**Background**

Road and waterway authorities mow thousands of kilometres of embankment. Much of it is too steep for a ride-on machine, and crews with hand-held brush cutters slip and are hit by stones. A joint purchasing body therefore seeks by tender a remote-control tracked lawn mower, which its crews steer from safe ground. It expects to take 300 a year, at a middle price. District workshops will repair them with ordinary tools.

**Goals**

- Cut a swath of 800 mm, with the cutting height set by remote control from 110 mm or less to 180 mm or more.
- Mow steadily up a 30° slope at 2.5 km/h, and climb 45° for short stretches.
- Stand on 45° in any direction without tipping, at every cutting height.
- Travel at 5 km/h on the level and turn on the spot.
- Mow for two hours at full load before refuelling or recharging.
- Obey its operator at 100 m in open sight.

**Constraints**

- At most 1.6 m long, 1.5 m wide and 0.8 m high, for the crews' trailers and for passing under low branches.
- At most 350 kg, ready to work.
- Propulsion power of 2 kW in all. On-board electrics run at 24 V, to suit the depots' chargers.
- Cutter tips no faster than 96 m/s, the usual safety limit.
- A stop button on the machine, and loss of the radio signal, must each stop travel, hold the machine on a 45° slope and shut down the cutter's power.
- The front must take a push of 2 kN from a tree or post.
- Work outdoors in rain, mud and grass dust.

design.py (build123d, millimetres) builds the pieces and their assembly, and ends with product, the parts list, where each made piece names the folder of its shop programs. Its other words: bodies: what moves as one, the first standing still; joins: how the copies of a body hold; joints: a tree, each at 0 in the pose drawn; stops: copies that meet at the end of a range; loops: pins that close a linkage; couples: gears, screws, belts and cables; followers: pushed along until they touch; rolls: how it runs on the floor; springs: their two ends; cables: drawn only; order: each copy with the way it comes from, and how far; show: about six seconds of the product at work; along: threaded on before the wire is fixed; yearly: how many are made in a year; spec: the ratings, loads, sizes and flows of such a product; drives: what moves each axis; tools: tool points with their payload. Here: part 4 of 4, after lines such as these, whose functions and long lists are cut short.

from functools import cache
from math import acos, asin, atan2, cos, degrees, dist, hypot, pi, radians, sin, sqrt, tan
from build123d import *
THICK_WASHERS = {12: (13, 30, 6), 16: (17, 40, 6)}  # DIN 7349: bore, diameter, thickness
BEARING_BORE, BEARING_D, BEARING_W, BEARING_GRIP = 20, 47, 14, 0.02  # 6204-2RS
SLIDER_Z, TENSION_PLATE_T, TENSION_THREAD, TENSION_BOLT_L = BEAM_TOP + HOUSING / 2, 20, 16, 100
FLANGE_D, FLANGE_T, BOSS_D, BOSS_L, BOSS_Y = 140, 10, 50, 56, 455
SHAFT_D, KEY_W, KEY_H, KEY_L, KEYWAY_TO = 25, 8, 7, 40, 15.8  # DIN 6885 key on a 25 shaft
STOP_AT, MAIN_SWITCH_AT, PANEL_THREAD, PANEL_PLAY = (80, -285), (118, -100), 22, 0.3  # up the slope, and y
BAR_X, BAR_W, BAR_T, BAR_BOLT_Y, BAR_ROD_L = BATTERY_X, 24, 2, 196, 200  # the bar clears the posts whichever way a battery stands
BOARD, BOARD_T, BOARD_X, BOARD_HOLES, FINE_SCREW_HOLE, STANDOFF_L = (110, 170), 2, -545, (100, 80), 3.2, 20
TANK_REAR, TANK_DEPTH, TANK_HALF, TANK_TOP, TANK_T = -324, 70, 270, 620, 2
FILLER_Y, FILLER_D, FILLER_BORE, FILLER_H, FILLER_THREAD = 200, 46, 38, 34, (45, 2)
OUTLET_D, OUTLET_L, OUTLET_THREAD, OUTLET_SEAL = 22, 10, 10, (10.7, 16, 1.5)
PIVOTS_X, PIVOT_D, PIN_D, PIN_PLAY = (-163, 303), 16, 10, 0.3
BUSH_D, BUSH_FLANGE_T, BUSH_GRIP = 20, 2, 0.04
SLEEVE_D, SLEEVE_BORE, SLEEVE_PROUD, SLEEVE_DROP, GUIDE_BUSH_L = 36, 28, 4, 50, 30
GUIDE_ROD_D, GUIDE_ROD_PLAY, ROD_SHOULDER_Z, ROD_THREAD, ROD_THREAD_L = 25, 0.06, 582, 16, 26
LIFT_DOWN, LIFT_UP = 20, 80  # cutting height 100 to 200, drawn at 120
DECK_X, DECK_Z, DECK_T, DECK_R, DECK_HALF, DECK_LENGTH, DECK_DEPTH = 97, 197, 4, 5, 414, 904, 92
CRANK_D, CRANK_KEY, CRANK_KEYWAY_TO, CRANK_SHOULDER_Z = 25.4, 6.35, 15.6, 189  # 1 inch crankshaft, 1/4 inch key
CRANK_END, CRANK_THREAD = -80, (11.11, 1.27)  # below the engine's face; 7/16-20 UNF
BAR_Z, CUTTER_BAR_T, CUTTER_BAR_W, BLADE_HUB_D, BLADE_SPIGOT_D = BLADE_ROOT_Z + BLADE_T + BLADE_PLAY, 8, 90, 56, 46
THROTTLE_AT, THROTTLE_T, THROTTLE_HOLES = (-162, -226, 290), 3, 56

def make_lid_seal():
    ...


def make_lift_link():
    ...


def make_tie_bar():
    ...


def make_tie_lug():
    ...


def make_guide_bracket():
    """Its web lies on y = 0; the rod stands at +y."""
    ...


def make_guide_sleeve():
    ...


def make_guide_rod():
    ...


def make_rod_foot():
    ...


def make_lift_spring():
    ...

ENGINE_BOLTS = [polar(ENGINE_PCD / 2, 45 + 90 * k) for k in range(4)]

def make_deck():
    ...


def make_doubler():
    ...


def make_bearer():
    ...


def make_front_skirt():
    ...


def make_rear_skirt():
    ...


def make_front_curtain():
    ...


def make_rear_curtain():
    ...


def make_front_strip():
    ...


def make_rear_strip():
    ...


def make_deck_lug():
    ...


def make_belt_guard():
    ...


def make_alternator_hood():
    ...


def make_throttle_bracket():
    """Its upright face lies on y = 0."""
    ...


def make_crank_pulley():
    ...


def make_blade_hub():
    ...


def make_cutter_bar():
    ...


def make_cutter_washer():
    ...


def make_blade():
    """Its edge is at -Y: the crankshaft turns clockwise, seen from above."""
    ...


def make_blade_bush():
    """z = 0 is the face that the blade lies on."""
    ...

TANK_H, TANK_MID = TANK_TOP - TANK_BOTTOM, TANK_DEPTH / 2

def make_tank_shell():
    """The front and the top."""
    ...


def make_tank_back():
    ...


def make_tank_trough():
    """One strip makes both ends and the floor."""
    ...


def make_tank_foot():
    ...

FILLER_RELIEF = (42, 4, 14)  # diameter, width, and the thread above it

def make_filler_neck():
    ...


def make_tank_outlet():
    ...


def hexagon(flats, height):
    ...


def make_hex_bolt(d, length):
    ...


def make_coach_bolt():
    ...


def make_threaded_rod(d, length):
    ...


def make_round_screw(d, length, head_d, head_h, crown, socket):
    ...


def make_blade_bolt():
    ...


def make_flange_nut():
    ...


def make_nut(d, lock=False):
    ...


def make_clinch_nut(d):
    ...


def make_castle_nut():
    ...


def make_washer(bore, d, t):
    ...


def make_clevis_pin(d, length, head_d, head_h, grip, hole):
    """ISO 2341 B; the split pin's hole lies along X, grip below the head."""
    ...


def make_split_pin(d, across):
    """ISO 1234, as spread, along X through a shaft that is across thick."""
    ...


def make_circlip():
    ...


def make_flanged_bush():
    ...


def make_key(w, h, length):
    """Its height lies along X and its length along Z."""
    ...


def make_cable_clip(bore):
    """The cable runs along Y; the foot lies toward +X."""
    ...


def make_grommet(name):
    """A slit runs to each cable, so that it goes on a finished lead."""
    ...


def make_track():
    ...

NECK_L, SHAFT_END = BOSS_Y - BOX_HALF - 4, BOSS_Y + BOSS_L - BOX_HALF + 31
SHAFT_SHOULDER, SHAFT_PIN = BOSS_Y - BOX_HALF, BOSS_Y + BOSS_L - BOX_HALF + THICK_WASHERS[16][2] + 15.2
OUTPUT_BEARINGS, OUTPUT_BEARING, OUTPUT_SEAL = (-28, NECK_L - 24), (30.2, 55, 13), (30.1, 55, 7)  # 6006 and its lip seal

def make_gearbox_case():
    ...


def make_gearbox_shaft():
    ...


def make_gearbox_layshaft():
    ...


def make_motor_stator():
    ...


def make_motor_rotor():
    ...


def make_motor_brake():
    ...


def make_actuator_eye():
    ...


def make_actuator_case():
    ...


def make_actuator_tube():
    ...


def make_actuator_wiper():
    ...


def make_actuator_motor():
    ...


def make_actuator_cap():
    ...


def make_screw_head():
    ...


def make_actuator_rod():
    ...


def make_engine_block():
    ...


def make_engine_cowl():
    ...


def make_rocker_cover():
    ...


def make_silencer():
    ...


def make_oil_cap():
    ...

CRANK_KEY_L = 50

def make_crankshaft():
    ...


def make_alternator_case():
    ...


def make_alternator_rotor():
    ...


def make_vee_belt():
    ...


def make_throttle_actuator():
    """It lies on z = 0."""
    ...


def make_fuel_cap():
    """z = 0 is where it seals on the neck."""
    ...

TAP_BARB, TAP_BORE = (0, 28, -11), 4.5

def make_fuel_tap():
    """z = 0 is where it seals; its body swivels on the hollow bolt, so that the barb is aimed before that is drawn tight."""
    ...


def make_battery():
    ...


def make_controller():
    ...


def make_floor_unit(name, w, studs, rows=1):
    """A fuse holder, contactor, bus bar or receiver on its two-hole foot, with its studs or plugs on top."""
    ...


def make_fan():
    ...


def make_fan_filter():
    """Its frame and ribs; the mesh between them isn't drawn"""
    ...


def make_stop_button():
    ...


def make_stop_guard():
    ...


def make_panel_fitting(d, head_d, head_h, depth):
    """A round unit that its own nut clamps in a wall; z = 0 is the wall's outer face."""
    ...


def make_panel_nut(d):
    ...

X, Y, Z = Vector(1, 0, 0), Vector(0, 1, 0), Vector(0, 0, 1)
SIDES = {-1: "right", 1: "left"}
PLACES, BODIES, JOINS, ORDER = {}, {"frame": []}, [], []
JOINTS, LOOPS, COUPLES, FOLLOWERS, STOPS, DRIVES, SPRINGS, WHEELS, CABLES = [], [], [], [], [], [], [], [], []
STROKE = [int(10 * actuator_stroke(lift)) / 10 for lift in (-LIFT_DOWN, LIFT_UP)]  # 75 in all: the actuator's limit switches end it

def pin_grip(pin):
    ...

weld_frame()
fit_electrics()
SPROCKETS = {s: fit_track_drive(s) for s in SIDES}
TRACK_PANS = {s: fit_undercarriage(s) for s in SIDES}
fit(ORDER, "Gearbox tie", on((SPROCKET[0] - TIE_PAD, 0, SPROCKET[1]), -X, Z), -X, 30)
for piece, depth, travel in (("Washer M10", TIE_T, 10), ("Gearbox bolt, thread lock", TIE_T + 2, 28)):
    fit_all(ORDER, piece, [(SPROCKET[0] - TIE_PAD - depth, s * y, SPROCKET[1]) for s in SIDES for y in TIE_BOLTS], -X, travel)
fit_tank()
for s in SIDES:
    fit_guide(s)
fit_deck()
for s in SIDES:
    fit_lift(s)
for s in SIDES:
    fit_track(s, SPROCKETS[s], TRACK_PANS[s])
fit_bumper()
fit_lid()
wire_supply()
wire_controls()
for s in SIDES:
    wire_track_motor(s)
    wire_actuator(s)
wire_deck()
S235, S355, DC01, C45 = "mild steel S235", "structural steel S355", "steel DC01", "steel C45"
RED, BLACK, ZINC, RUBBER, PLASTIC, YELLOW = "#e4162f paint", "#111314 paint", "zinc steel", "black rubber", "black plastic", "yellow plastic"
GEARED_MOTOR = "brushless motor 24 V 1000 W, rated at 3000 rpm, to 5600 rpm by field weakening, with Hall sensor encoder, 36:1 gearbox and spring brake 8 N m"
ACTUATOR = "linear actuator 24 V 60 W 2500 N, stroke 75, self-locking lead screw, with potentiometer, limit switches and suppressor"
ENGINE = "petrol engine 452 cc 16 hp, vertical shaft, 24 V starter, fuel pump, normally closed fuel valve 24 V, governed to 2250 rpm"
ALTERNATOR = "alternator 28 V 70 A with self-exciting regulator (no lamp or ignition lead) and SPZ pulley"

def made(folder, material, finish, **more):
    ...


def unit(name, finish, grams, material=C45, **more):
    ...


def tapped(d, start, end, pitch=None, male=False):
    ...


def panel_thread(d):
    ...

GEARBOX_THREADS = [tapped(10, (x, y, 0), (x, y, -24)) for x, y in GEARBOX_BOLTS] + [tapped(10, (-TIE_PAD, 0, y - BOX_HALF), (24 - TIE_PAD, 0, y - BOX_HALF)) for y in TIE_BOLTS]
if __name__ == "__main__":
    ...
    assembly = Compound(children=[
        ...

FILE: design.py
        *[place * make_lift_link() for place in PLACES["Lift link"]],  # Lift link
        *[place * make_tie_bar() for place in PLACES["Tie bar"]],  # Tie bar
        *[place * make_tie_lug() for place in PLACES["Tie bar lug"]],  # Tie bar lug
        *[place * make_guide_bracket() for place in PLACES["Guide bracket"]],  # Guide bracket
        *[place * make_guide_sleeve() for place in PLACES["Guide sleeve"]],  # Guide sleeve
        *[place * make_guide_rod() for place in PLACES["Guide rod"]],  # Guide rod
        *[place * make_rod_foot() for place in PLACES["Rod foot"]],  # Rod foot
        *[place * make_lift_spring() for place in PLACES["Lift spring"]],  # Lift spring
        *[place * make_deck() for place in PLACES["Deck"]],  # Deck
        *[place * make_doubler() for place in PLACES["Engine doubler"]],  # Engine doubler
        *[place * make_bearer() for place in PLACES["Deck bearer"]],  # Deck bearer
        *[place * make_front_skirt() for place in PLACES["Front skirt"]],  # Front skirt
        *[place * make_rear_skirt() for place in PLACES["Rear skirt"]],  # Rear skirt
        *[place * make_front_curtain() for place in PLACES["Front curtain"]],  # Front curtain
        *[place * make_rear_curtain() for place in PLACES["Rear curtain"]],  # Rear curtain
        *[place * make_front_strip() for place in PLACES["Front strip"]],  # Front strip
        *[place * make_rear_strip() for place in PLACES["Rear strip"]],  # Rear strip
        *[place * make_deck_lug() for place in PLACES["Deck lug"]],  # Deck lug
        *[place * make_belt_guard() for place in PLACES["Belt guard"]],  # Belt guard
        *[place * make_alternator_hood() for place in PLACES["Alternator hood"]],  # Alternator hood
        *[place * make_throttle_bracket() for place in PLACES["Throttle bracket"]],  # Throttle bracket
        *[place * make_crank_pulley() for place in PLACES["Crank pulley"]],  # Crank pulley
        *[place * make_blade_hub() for place in PLACES["Blade hub"]],  # Blade hub
        *[place * make_cutter_bar() for place in PLACES["Cutter bar"]],  # Cutter bar
        *[place * make_cutter_washer() for place in PLACES["Cutter washer"]],  # Cutter washer
        *[place * make_blade() for place in PLACES["Blade"]],  # Blade
        *[place * make_blade_bush() for place in PLACES["Blade bush"]],  # Blade bush
        *[place * make_tank_shell() for place in PLACES["Tank shell"]],  # Tank shell
        *[place * make_tank_back() for place in PLACES["Tank back"]],  # Tank back
        *[place * make_tank_trough() for place in PLACES["Tank trough"]],  # Tank trough
        *[place * make_tank_foot() for place in PLACES["Tank foot"]],  # Tank foot
        *[place * make_filler_neck() for place in PLACES["Filler neck"]],  # Filler neck
        *[place * make_tank_outlet() for place in PLACES["Tank outlet"]],  # Tank outlet
        *[place * make_hex_bolt(10, 25) for place in PLACES["Axle bolt, thread lock"]],  # Axle bolt, thread lock
        *[place * make_hex_bolt(10, 25) for place in PLACES["Bolt M10x25"]],  # Bolt M10x25
        *[place * make_hex_bolt(10, 25) for place in PLACES["Gearbox bolt, thread lock"]],  # Gearbox bolt, thread lock
        *[place * make_hex_bolt(10, 65) for place in PLACES["Bolt M10x65"]],  # Bolt M10x65
        *[place * make_hex_bolt(12, 40) for place in PLACES["Bolt M12x40"]],  # Bolt M12x40
        *[place * make_hex_bolt(8, 60) for place in PLACES["Bolt M8x60"]],  # Bolt M8x60
        *[place * make_hex_bolt(8, 65) for place in PLACES["Bolt M8x65"]],  # Bolt M8x65
        *[place * make_hex_bolt(16, 100) for place in PLACES["Tension bolt"]],  # Tension bolt
        *[place * make_hex_bolt(12, 35) for place in PLACES["Rod bolt, thread lock"]],  # Rod bolt, thread lock
        *[place * make_hex_bolt(10, 30) for place in PLACES["Engine bolt, thread lock"]],  # Engine bolt, thread lock
        *[place * make_blade_bolt() for place in PLACES["Blade bolt"]],  # Blade bolt
        *[place * make_flange_nut() for place in PLACES["Blade nut"]],  # Blade nut
        *[place * make_hex_bolt(CRANK_THREAD[0], 32) for place in PLACES["Cutter bolt, thread lock"]],  # Cutter bolt, thread lock
        *[place * make_coach_bolt() for place in PLACES["Coach bolt"]],  # Coach bolt
        *[place * make_hex_bolt(10, 45) for place in PLACES["Actuator bolt"]],  # Actuator bolt
        *[place * make_round_screw(6, 12, 10.5, 3.3, 3, 4) for place in PLACES["Button screw M6x12, thread lock"]],  # Button screw M6x12, thread lock
        *[place * make_round_screw(6, 16, 10.5, 3.3, 3, 4) for place in PLACES["Button screw M6x16, thread lock"]],  # Button screw M6x16, thread lock
        *[place * make_round_screw(6, 20, 10.5, 3.3, 3, 4) for place in PLACES["Button screw M6x20"]],  # Button screw M6x20
        *[place * make_clinch_nut(5) for place in PLACES["Clinch nut M5"]],  # Clinch nut M5
        *[place * make_clinch_nut(6) for place in PLACES["Clinch nut M6"]],  # Clinch nut M6
        *[place * make_threaded_rod(6, BAR_ROD_L) for place in PLACES["Battery rod"]],  # Battery rod
        *[place * make_round_screw(3, 6, 5.6, 2.4, 1.2, 2) for place in PLACES["Pan screw M3x6, nylon patch"]],  # Pan screw M3x6, nylon patch
        *[place * make_round_screw(4, 40, 8, 3.1, 1.6, 2.5) for place in PLACES["Pan screw M4x40"]],  # Pan screw M4x40
        *[place * make_round_screw(5, 10, 9.5, 3.7, 2, 3) for place in PLACES["Pan screw M5x10, nylon patch"]],  # Pan screw M5x10, nylon patch
        *[place * make_nut(4, lock=True) for place in PLACES["Locknut M4"]],  # Locknut M4
        *[place * make_nut(6, lock=True) for place in PLACES["Locknut M6"]],  # Locknut M6
        *[place * make_nut(8, lock=True) for place in PLACES["Locknut M8"]],  # Locknut M8
        *[place * make_nut(10, lock=True) for place in PLACES["Locknut M10"]],  # Locknut M10
        *[place * make_nut(12, lock=True) for place in PLACES["Locknut M12"]],  # Locknut M12
        *[place * make_nut(16, lock=True) for place in PLACES["Locknut M16"]],  # Locknut M16
        *[place * make_nut(16) for place in PLACES["Tension locknut"]],  # Tension locknut
        *[place * make_castle_nut() for place in PLACES["Castle nut"]],  # Castle nut
        *[place * make_washer(10.5, 20, 2) for place in PLACES["Washer M10"]],  # Washer M10
        *[place * make_washer(17, 30, 3) for place in PLACES["Washer M16"]],  # Washer M16
        *[place * make_washer(*THICK_WASHERS[12]) for place in PLACES["Rod washer"]],  # Rod washer
        *[place * make_washer(*THICK_WASHERS[16]) for place in PLACES["Hub washer"]],  # Hub washer
        *[place * make_washer(10.5, 30, 2.5) for place in PLACES["Axle washer"]],  # Axle washer
        *[place * make_washer(17, 36, 3) for place in PLACES["Spring washer"]],  # Spring washer
        *[place * make_clevis_pin(PIVOT_D, 70, 25, 4.5, pin_grip("Pivot pin"), 4) for place in PLACES["Pivot pin"]],  # Pivot pin
        *[place * make_clevis_pin(PIN_D, 40, 18, 4, pin_grip("Tie pin"), 3.2) for place in PLACES["Tie pin"]],  # Tie pin
        *[place * make_clevis_pin(PIN_D, 24, 18, 4, pin_grip("Link pin"), 3.2) for place in PLACES["Link pin"]],  # Link pin
        *[place * make_split_pin(4, PIVOT_D) for place in PLACES["Split pin for 16"]],  # Split pin for 16
        *[place * make_split_pin(3.2, PIN_D) for place in PLACES["Split pin for 10"]],  # Split pin for 10
        *[place * make_split_pin(4, 22) for place in PLACES["Hub split pin"]],  # Hub split pin
        *[place * make_circlip() for place in PLACES["Circlip"]],  # Circlip
        *[place * make_washer(BEARING_BORE, 28.6, BEARING_W) for place in PLACES["Bearing 2RS inner ring"]],  # Bearing 2RS inner ring
        *[place * make_washer(29.2, BEARING_D, BEARING_W) for place in PLACES["Bearing 2RS outer ring"]],  # Bearing 2RS outer ring
        *[place * make_flanged_bush() for place in PLACES["Crank bush"]],  # Crank bush
        *[place * make_washer(GUIDE_ROD_D, SLEEVE_BORE + BUSH_GRIP, GUIDE_BUSH_L) for place in PLACES["Guide bush"]],  # Guide bush
        *[place * make_key(KEY_W, KEY_H, KEY_L) for place in PLACES["Sprocket key"]],  # Sprocket key
        *[place * make_key(CRANK_KEY, CRANK_KEY, CRANK_KEY_L) for place in PLACES["Crankshaft key"]],  # Crankshaft key
        *[place * make_cable_clip(10) for place in PLACES["Cable clip 10"]],  # Cable clip 10
        *[place * make_cable_clip(16) for place in PLACES["Cable clip 16"]],  # Cable clip 16
        *[place * make_washer(3, 4.2, STANDOFF_L) for place in PLACES["Standoff"]],  # Standoff
        *[place * make_grommet("Twin grommet") for place in PLACES["Twin grommet"]],  # Twin grommet
        *[place * make_grommet("Triple grommet") for place in PLACES["Triple grommet"]],  # Triple grommet
        *[place * make_grommet("Motor grommet") for place in PLACES["Motor grommet"]],  # Motor grommet
        *[place * make_grommet("Floor grommet") for place in PLACES["Floor grommet"]],  # Floor grommet
        *[place * make_track() for place in PLACES["Rubber track"]],  # Rubber track
        *[place * make_gearbox_case() for place in PLACES["Gearbox case"]],  # Gearbox case
        *[place * make_gearbox_shaft() for place in PLACES["Gearbox output shaft"]],  # Gearbox output shaft
        *[place * make_washer(*OUTPUT_BEARING) for place in PLACES["Gearbox bearing"]],  # Gearbox bearing
        *[place * make_washer(*OUTPUT_SEAL) for place in PLACES["Gearbox lip seal"]],  # Gearbox lip seal
        *[place * make_gearbox_layshaft() for place in PLACES["Gearbox layshaft"]],  # Gearbox layshaft
        *[place * make_motor_stator() for place in PLACES["Motor stator"]],  # Motor stator
        *[place * make_motor_rotor() for place in PLACES["Motor rotor"]],  # Motor rotor
        *[place * make_motor_brake() for place in PLACES["Motor brake"]],  # Motor brake
        *[place * make_actuator_case() for place in PLACES["Actuator case"]],  # Actuator case
        *[place * make_actuator_eye() for place in PLACES["Actuator eye"]],  # Actuator eye
        *[place * make_actuator_tube() for place in PLACES["Actuator tube"]],  # Actuator tube
        *[place * make_actuator_wiper() for place in PLACES["Actuator wiper"]],  # Actuator wiper
        *[place * make_actuator_motor() for place in PLACES["Actuator motor"]],  # Actuator motor
        *[place * make_actuator_cap() for place in PLACES["Actuator motor cap"]],  # Actuator motor cap
        *[place * make_actuator_rod() for place in PLACES["Actuator rod"]],  # Actuator rod
        *[place * make_screw_head() for place in PLACES["Actuator screw"]],  # Actuator screw
        *[place * make_engine_block() for place in PLACES["Engine block"]],  # Engine block
        *[place * make_crankshaft() for place in PLACES["Engine crankshaft"]],  # Engine crankshaft
        *[place * make_engine_cowl() for place in PLACES["Engine cowl"]],  # Engine cowl
        *[place * make_rocker_cover() for place in PLACES["Engine rocker cover"]],  # Engine rocker cover
        *[place * make_silencer() for place in PLACES["Engine silencer"]],  # Engine silencer
        *[place * make_oil_cap() for place in PLACES["Engine oil cap"]],  # Engine oil cap
        *[place * hexagon(8, 3.5) for place in PLACES["Engine grille screw"]],  # Engine grille screw
        *[place * make_alternator_case() for place in PLACES["Alternator case"]],  # Alternator case
        *[place * make_alternator_rotor() for place in PLACES["Alternator rotor"]],  # Alternator rotor
        *[place * make_vee_belt() for place in PLACES["Alternator belt"]],  # Alternator belt
        *[place * make_throttle_actuator() for place in PLACES["Throttle actuator"]],  # Throttle actuator
        *[place * make_fuel_cap() for place in PLACES["Fuel cap"]],  # Fuel cap
        *[place * make_fuel_tap() for place in PLACES["Fuel tap"]],  # Fuel tap
        *[place * make_washer(*OUTLET_SEAL) for place in PLACES["Fuel tap seal"]],  # Fuel tap seal
        *[place * make_battery() for place in PLACES["Battery"]],  # Battery
        *[place * make_controller() for place in PLACES["Motor controller"]],  # Motor controller
        *[place * make_floor_unit("Main fuse", 34, 3) for place in PLACES["Main fuse"]],  # Main fuse
        *[place * make_floor_unit("Fuse block", 28, 2, 2) for place in PLACES["Fuse block"]],  # Fuse block
        *[place * make_floor_unit("Contactor", 44, 2) for place in PLACES["Contactor"]],  # Contactor
        *[place * make_floor_unit("Minus bar", 26, 3) for place in PLACES["Minus bar"]],  # Minus bar
        *[place * make_floor_unit("Receiver", 32, 2) for place in PLACES["Receiver"]],  # Receiver
        *[place * make_fan() for place in PLACES["Fan"]],  # Fan
        *[place * make_fan_filter() for place in PLACES["Fan filter"]],  # Fan filter
        *[place * make_lid_seal() for place in PLACES["Lid seal"]],  # Lid seal
        *[place * make_stop_button() for place in PLACES["Emergency stop button"]],  # Emergency stop button
        *[place * make_stop_guard() for place in PLACES["Stop button guard"]],  # Stop button guard
        *[place * make_panel_fitting(PANEL_THREAD, 34, 12, 40) for place in PLACES["Main switch"]],  # Main switch
        *[place * make_panel_fitting(10, 22, 55, 18) for place in PLACES["Aerial"]],  # Aerial
        *[place * make_panel_fitting(28, 36, 6, 24) for place in PLACES["Voltmeter"]],  # Voltmeter
        *[place * make_panel_fitting(24, 32, 12, 24) for place in PLACES["Charging socket"]],  # Charging socket
        *[place * make_panel_nut(10) for place in PLACES["Panel nut M10"]],  # Panel nut M10
        *[place * make_panel_nut(22) for place in PLACES["Panel nut M22"]],  # Panel nut M22
        *[place * make_panel_nut(24) for place in PLACES["Panel nut M24"]],  # Panel nut M24
        *[place * make_panel_nut(28) for place in PLACES["Panel nut M28"]],  # Panel nut M28
    ])

product = {
    "name": "Remote-control tracked lawn mower",
    "yearly": 300,
    "pieces": {
        "Rail": made("rail", S235, RED),
        "Corner tube": made("corner_tube", S235, RED),
        "Front tube": made("front_tube", S235, RED),
        "Rope eye": made("rope_eye", S235, RED),
        "Cross tube": made("cross_tube", S235, RED),
        "Crush tube M8": made("crush_tube_m8", S235, ZINC),
        "Crush tube M10": made("crush_tube_m10", S235, ZINC),
        "Post": made("post", S235, RED),
        "Track beam": made("track_beam", S235, RED),
        "Actuator upright": made("upright", S235, RED),
        "Gusset": made("gusset", S235, RED),
        "Post pad": made("post_pad", S235, RED),
        "Beam diaphragm": made("diaphragm", S235, RED),
        "Tension housing": made("tension_housing", S235, RED),
        "Tension plate": made("tension_plate", S235, RED, threads=[tapped(16, (0, 0, 0), (0, 0, TENSION_PLATE_T))]),
        "Side plate": made("side_plate", S235, RED),
        "Box body": made("box_body", S235, RED),
        "Lid": made("lid", DC01, RED),
        "Lid ledge": made("lid_ledge", S235, RED),
        "Battery tray": made("battery_tray", DC01, RED),
        "Battery bar": made("battery_bar", DC01, BLACK),
        "Relay board": made("relay_board", "FR4", "green plastic"),
        "Bumper bar": made("bumper_bar", S355, BLACK),
        "Bumper knee": made("bumper_knee", S355, BLACK),
        "Bumper tip": made("bumper_tip", S355, BLACK),
        "Bumper stay": made("bumper_stay", S355, BLACK),
        "Stay plate": made("stay_plate", S355, BLACK),
        "Roller pan": made("roller_pan", DC01, ZINC),
        "Idler tyre": made("idler_tyre", S355, ZINC),
        "Roller hub": made("roller_hub", S355, ZINC),
        "Idler hub": made("idler_hub", S355, ZINC),
        "Roller axle": made("roller_axle", C45, ZINC),
        "Idler axle": made("idler_axle", C45, ZINC),
        "Roller spacer": made("roller_spacer", S235, ZINC),
        "Idler spacer": made("idler_spacer", S235, ZINC),
        "Carrier bracket": made("carrier_bracket", S235, BLACK),
        "Left fork half": made("left_fork_half", S355, BLACK),
        "Right fork half": made("right_fork_half", S355, BLACK),
        "Slider": made("slider", S235, BLACK),
        "Slider cap": made("slider_cap", S235, BLACK),
        "Sprocket": made("sprocket", "wear steel 450 HB", BLACK),
        "Hub boss": made("hub_boss", S355, BLACK),
        "Hub flange": made("hub_flange", S355, BLACK),
        "Gearbox tie": made("gearbox_tie", S235, BLACK),
        "Bell crank": made("bell_crank", S355, BLACK),
        "Lift link": made("lift_link", S355, BLACK),
        "Tie bar": made("tie_bar", S235, BLACK),
        "Tie bar lug": made("tie_lug", S235, BLACK),
        "Guide bracket": made("guide_bracket", S235, BLACK),
        "Guide sleeve": made("guide_sleeve", S355, BLACK),
        "Guide rod": made("guide_rod", C45, "chrome"),
        "Rod foot": made("rod_foot", S355, BLACK),
        "Lift spring": made("lift_spring", "spring steel", ZINC),
        "Deck": made("deck", S235, BLACK),
        "Engine doubler": made("doubler", S235, BLACK),
        "Deck bearer": made("bearer", S235, BLACK),
        "Front skirt": made("front_skirt", S235, BLACK),
        "Rear skirt": made("rear_skirt", S235, BLACK),
        "Front curtain": made("front_curtain", "rubber EPDM", RUBBER),
        "Rear curtain": made("rear_curtain", "rubber EPDM", RUBBER),
        "Front strip": made("front_strip", DC01, BLACK),
        "Rear strip": made("rear_strip", DC01, BLACK),
        "Deck lug": made("deck_lug", S355, BLACK),
        "Belt guard": made("belt_guard", DC01, BLACK),
        "Alternator hood": made("alternator_hood", S235, BLACK),
        "Throttle bracket": made("throttle_bracket", S235, BLACK),
        "Crank pulley": made("crank_pulley", C45, ZINC),
        "Blade hub": made("blade_hub", S355, BLACK),
        "Cutter bar": made("cutter_bar", S355, BLACK),
        "Cutter washer": made("cutter_washer", S355, ZINC),
        "Blade": made("blade", "alloy steel 42CrMo4", BLACK),
        "Blade bush": made("blade_bush", C45, "blackened steel"),
        "Tank shell": made("tank_shell", DC01, BLACK),
        "Tank back": made("tank_back", DC01, BLACK),
        "Tank trough": made("tank_trough", DC01, BLACK),
        "Tank foot": made("tank_foot", S235, BLACK),
        "Filler neck": made("filler_neck", S235, BLACK, threads=[tapped(FILLER_THREAD[0], (0, 0, FILLER_H), (0, 0, FILLER_H - FILLER_RELIEF[2]), FILLER_THREAD[1], male=True)]),
        "Tank outlet": made("tank_outlet", S235, BLACK),
        "Axle bolt, thread lock": {"bought": "ISO4017 M10x25"},
        "Bolt M10x25": {"bought": "ISO4017 M10x25"},
        "Gearbox bolt, thread lock": {"bought": "ISO4017 M10x25"},
        "Bolt M10x65": {"bought": "ISO4017 M10x65"},
        "Bolt M12x40": {"bought": "ISO4017 M12x40"},
        "Bolt M8x60": {"bought": "ISO4017 M8x60", "finish": "blackened steel"},
        "Bolt M8x65": {"bought": "ISO4017 M8x65", "finish": "blackened steel"},
        "Tension bolt": {"bought": "ISO4017 M16x100", "finish": "blackened steel"},
        "Rod bolt, thread lock": {"bought": "ISO4017 M12x35"},
        "Engine bolt, thread lock": {"bought": "ISO4017 M10x30"},
        "Blade bolt": {"bought": "ISO10642 M10x30", "finish": "blackened steel"},
        "Blade nut": unit("all-metal flange locknut DIN 6927 M10, class 10", ZINC, 12, threads=[tapped(10, (0, 0, 0), (0, 0, 11.4))]),
        "Cutter bolt, thread lock": unit("hexagon bolt 7/16-20 UNF x 1 1/4 inch, grade 8", ZINC, 37, "alloy steel 42CrMo4", threads=[tapped(CRANK_THREAD[0], (0, 0, 0), (0, 0, -32), CRANK_THREAD[1], male=True)]),
        "Coach bolt": unit("cup head bolt with short square ISO 8678 M10 x 40", ZINC, 38, threads=[tapped(10, (0, 0, -8), (0, 0, -40), male=True)]),
        "Actuator bolt": unit("hexagon bolt ISO 4014 M10 x 45", "blackened steel", 39, threads=[tapped(10, (0, 0, -19), (0, 0, -45), male=True)]),
        "Button screw M6x12, thread lock": {"bought": "ISO7380 M6x12"},
        "Button screw M6x16, thread lock": {"bought": "ISO7380 M6x16"},
        "Button screw M6x20": {"bought": "ISO7380 M6x20"},
        "Clinch nut M5": {"bought": "CLINCH M5"},
        "Clinch nut M6": {"bought": "CLINCH M6"},
        "Battery rod": {"bought": "ROD M6x200"},
        "Pan screw M3x6, nylon patch": {"bought": "ISO7045 M3x6"},
        "Pan screw M4x40": {"bought": "ISO7045 M4x40"},
        "Pan screw M5x10, nylon patch": {"bought": "ISO7045 M5x10"},
        "Locknut M4": {"bought": "ISO10511 M4"},
        "Locknut M6": {"bought": "ISO7040 M6"},
        "Locknut M8": {"bought": "ISO7040 M8"},
        "Locknut M10": {"bought": "ISO7040 M10"},
        "Locknut M12": {"bought": "ISO7040 M12"},
        "Locknut M16": {"bought": "ISO7040 M16"},
        "Tension locknut": {"bought": "ISO4032 M16", "finish": "blackened steel"},
        "Castle nut": unit("castle nut DIN 935 M16", ZINC, 38, threads=[tapped(16, (0, 0, 0), (0, 0, 13))]),
        "Washer M10": {"bought": "ISO7089 M10"},
        "Washer M16": {"bought": "ISO7089 M16"},
        "Rod washer": unit("thick washer DIN 7349 M12", ZINC, 27),
        "Hub washer": unit("thick washer DIN 7349 M16", ZINC, 48),
        "Axle washer": unit("large washer ISO 7093 M10", ZINC, 12),
        "Spring washer": unit("wide washer 17 x 36 x 3", ZINC, 19),
        "Pivot pin": unit("clevis pin ISO 2341 B 16 x 70", ZINC, 125),
        "Tie pin": unit("clevis pin ISO 2341 B 10 x 40", ZINC, 31),
        "Link pin": unit("clevis pin ISO 2341 B 10 x 24", ZINC, 21),
        "Split pin for 16": unit("split pin ISO 1234 4 x 28", ZINC, 3, "mild steel S235", set=True),
        "Split pin for 10": unit("split pin ISO 1234 3.2 x 20", ZINC, 1.4, "mild steel S235", set=True),
        "Hub split pin": unit("split pin ISO 1234 4 x 36", ZINC, 3.6, "mild steel S235", set=True),
        "Circlip": unit("circlip DIN 471 20 x 1.2", "blackened steel", 1.3, "spring steel", flexible=True),
        "Bearing 2RS inner ring": {"bought": "BEARING 6204"},
        "Bearing 2RS outer ring": {"bought": "BEARING 6204"},
        "Crank bush": unit("flanged sintered bronze bush 16 x 20 x 10", "bronze", 13, "sintered bronze"),
        "Guide bush": unit("wrapped PTFE-lined bronze bush ISO 3547 25 x 28 x 30", "bronze", 29, "phosphor bronze"),
        "Sprocket key": unit("parallel key DIN 6885 A 8 x 7 x 40", "steel", 17),
        "Crankshaft key": unit("parallel key 1/4 x 1/4 x 2 inch", "steel", 15),
        "Cable clip 10": unit("cable P-clip DIN 3016, 10 x 12", ZINC, 6, "steel DC01"),
        "Cable clip 16": unit("cable P-clip DIN 3016, 16 x 12", ZINC, 8, "steel DC01"),
        "Standoff": {"bought": "STANDOFF M3x20"},
        "Twin grommet": unit("split sealing grommet 32 for 3 mm sheet, gripping cables of 10 and 5", RUBBER, 8, "rubber EPDM"),
        "Triple grommet": unit("split sealing grommet 32 for 3 mm sheet, gripping cables of 9, 6 and 5", RUBBER, 8, "rubber EPDM"),
        "Motor grommet": unit("split sealing grommet 25 for 3 mm sheet, gripping a cable of 13", RUBBER, 5, "rubber EPDM"),
        "Floor grommet": unit("split sealing grommet 20 for 3 mm sheet, gripping a cable of 6", RUBBER, 4, "rubber EPDM"),
        "Rubber track": unit("rubber track belt 150 x 72 x 42, steel cores and cords", "#26292e rubber", 21000, "rubber NR"),
        "Gearbox case": unit(GEARED_MOTOR, "#1c1d20 paint", 3200, "aluminium A380", threads=GEARBOX_THREADS),
        "Gearbox output shaft": unit(GEARED_MOTOR, "steel", 3300, "alloy steel 42CrMo4", threads=[tapped(16, (0, 0, SHAFT_END), (0, 0, SHAFT_SHOULDER + BOSS_L - 2), male=True)]),
        "Gearbox bearing": unit(GEARED_MOTOR, "steel", 115, "bearing steel 100Cr6"),
        "Gearbox lip seal": unit(GEARED_MOTOR, RUBBER, 14, "rubber NBR"),
        "Gearbox layshaft": unit(GEARED_MOTOR, "steel", 800, "case-hardening steel 16MnCr5"),
        "Motor stator": unit(GEARED_MOTOR, "aluminium", 3600, "aluminium 6063-T6"),
        "Motor rotor": unit(GEARED_MOTOR, "steel", 1900),
        "Motor brake": unit(GEARED_MOTOR, "#1c1d20 paint", 2700, "aluminium A380"),
        "Actuator case": unit(ACTUATOR, PLASTIC, 420, "PA6-GF30"),
        "Actuator eye": unit(ACTUATOR, "aluminium", 90, "aluminium A380"),
        "Actuator tube": unit(ACTUATOR, "aluminium", 260, "aluminium 6063-T6"),
        "Actuator wiper": unit(ACTUATOR, PLASTIC, 6, "PA6-GF30"),
        "Actuator motor": unit(ACTUATOR, ZINC, 620),
        "Actuator motor cap": unit(ACTUATOR, PLASTIC, 70, "PA6-GF30"),
        "Actuator rod": unit(ACTUATOR, "stainless steel", 280, "stainless steel 304"),
        "Actuator screw": unit(ACTUATOR, ZINC, 0.3),

        "Engine block": unit(ENGINE, "#3a3c40 paint", 19500, "aluminium A380", threads=[tapped(10, (x, y, 0), (x, y, 28)) for x, y in ENGINE_BOLTS]),
        "Engine crankshaft": unit(ENGINE, "steel", 9000, "ductile iron", threads=[tapped(CRANK_THREAD[0], (0, 0, CRANK_END), (0, 0, CRANK_END + 36), CRANK_THREAD[1])]),
        "Engine cowl": unit(ENGINE, "#2a2c30 plastic", 1600, "PA6-GF30"),
        "Engine rocker cover": unit(ENGINE, ZINC, 300),
        "Engine silencer": unit(ENGINE, "#2f3136 paint", 2100),
        "Engine oil cap": unit(ENGINE, "red plastic", 15, "PA6-GF30"),
        "Engine grille screw": unit(ENGINE, ZINC, 1.5),
        "Alternator case": unit(ALTERNATOR, "aluminium", 3700, "aluminium A380"),
        "Alternator rotor": unit(ALTERNATOR, ZINC, 2400),
        "Alternator belt": unit("cogged V-belt XPZ 812", RUBBER, 60, "rubber CR"),
        "Throttle actuator": unit("throttle cable actuator 24 V 5 W", PLASTIC, 350, "PA6-GF30", threads=[tapped(6, (x, 0, 0), (x, 0, 16)) for x in (-THROTTLE_HOLES / 2, THROTTLE_HOLES / 2)]),
        "Fuel cap": unit("fuel cap M45 x 2 with NBR seal and roll-over vent valve", "#3aa6e0 paint", 70, threads=[tapped(FILLER_THREAD[0], (0, 0, -11), (0, 0, 0), FILLER_THREAD[1])]),
        "Fuel tap": unit("fuel tap with strainer and swivel barb, M10", ZINC, 55, "zinc", threads=[tapped(OUTLET_THREAD, (0, 0, 12), (0, 0, 0), male=True)]),
        "Fuel tap seal": unit("bonded washer M10, steel with an NBR lip", ZINC, 1, "steel DC01"),
        "Battery": unit("AGM lead-acid starter battery 12 V 20 Ah", PLASTIC, 6100, "ABS"),
        "Motor controller": unit("brushless motor controller 24 V 80 A peak, with field weakening, radio pulse input, 100 A fuse, brake output, and an enable input that cuts bridge and brake output", "aluminium", 900, "aluminium 6063-T6"),
        "Main fuse": unit("twin holder with bolt-down fuses 175 A and 100 A", PLASTIC, 130, "PA6-GF30"),
        "Fuse block": unit("holder with two blade fuses 15 A", PLASTIC, 35, "PA6-GF30"),
        "Contactor": unit("contactor 200 A, coil 24 V 8 W", PLASTIC, 380, "PA6-GF30"),
        "Minus bar": unit("bus bar 250 A with three studs", PLASTIC, 110, "PA6-GF30"),
        "Receiver": unit("radio receiver 2.4 GHz, 8 channels, 5 V, with fail-safe and a lead to an outside aerial", PLASTIC, 30, "ABS"),
        "Fan": unit("fan 80 x 25, 24 V 3 W, IP55", PLASTIC, 85, "PBT-GF30"),
        "Fan filter": unit("fan filter 80 mm, stainless mesh in a frame", PLASTIC, 10, "PA6"),
        "Lid seal": unit("self-adhesive EPDM sponge strip 10 x 4", RUBBER, 2, "foam"),
        "Emergency stop button": unit("emergency stop button 22 mm, two break contacts 10 A", "red plastic", 55, "PA6", threads=panel_thread(PANEL_THREAD)),
        "Stop button guard": unit("stop button guard 22 mm", YELLOW, 22, "PA6"),
        "Main switch": unit("battery isolator switch 200 A", YELLOW, 140, "PA6-GF30", threads=panel_thread(PANEL_THREAD)),
        "Aerial": unit("stub aerial 2.4 GHz", PLASTIC, 25, "ASA", threads=panel_thread(10)),
        "Voltmeter": unit("panel voltmeter 24 V 0.3 W", PLASTIC, 25, "PC", threads=panel_thread(28)),
        "Charging socket": unit("charging socket 24 V 10 A with cap", PLASTIC, 25, "PA6", threads=panel_thread(24)),
        "Panel nut M10": unit("panel nut M10 x 1.5", PLASTIC, 3, "PA6", threads=[tapped(10, (0, 0, 0), (0, 0, 5), 1.5)]),
        "Panel nut M22": unit("panel nut M22 x 1.5", PLASTIC, 3, "PA6", threads=[tapped(22, (0, 0, 0), (0, 0, 5), 1.5)]),
        "Panel nut M24": unit("panel nut M24 x 1.5", PLASTIC, 3, "PA6", threads=[tapped(24, (0, 0, 0), (0, 0, 5), 1.5)]),
        "Panel nut M28": unit("panel nut M28 x 1.5", PLASTIC, 3, "PA6", threads=[tapped(28, (0, 0, 0), (0, 0, 5), 1.5)]),
    },
    "bodies": BODIES,
    "joins": JOINS,
    "joints": JOINTS,
    "stops": STOPS,
    "loops": LOOPS,
    "couples": COUPLES,
    "followers": FOLLOWERS,
    "drives": DRIVES,
    "springs": SPRINGS,
    "rolls": {"along": [1, 0, 0], "wheels": WHEELS, "driven_by": "right roller 1"},  # each sprocket drives its track, and the rollers follow
    "tools": [{"on": "Blade hub-1", "at": [DECK_X, 0, BAR_Z], "payload_kg": 0}],
    "cables": CABLES,
    "order": ORDER,
    "show": [
        {"move": {"right lift": STROKE[1], "left lift": STROKE[1]}, "seconds": 1.5},
        {"move": {"right lift": STROKE[0], "left lift": STROKE[0], "cutter": 720}, "seconds": 1.5},
        {"move": {"right sprocket": 360, "left sprocket": 360, "cutter": 3600}, "seconds": 3, "steady": True},
    ],
    "spec": {
        "size": [1450, 1330, 700], "grams": 300000, "volts": 24, "watts": 2000, "use": "vehicle, outdoor", "rpm": 2250,
        "flows": [{"of": "petrol", "bar": 0.03, "in": [TANK_REAR + TANK_MID, FILLER_Y, TANK_TOP + FILLER_H - 3], "out": list((PLACES["Fuel tap"][0] * Pos(TAP_BARB)).position - 2 * Y), "bore": 4}],
        "work": [{"drive": f"{side} lift", "by": "motor", "out": "deck", "travel": LIFT_DOWN + LIFT_UP, "newtons": 500, "rated": 2500} for side in SIDES.values()],
        "loads": [{"joint": f"{side} sprocket", "newton_metres": 160} for side in SIDES.values()] + [{"on": "Bumper bar-1", "newtons": 2000, "way": [-1, 0, 0]}, {"on": "Sprocket-1", "newtons": 3000, "way": [1, 0, 0]}],
    },
}
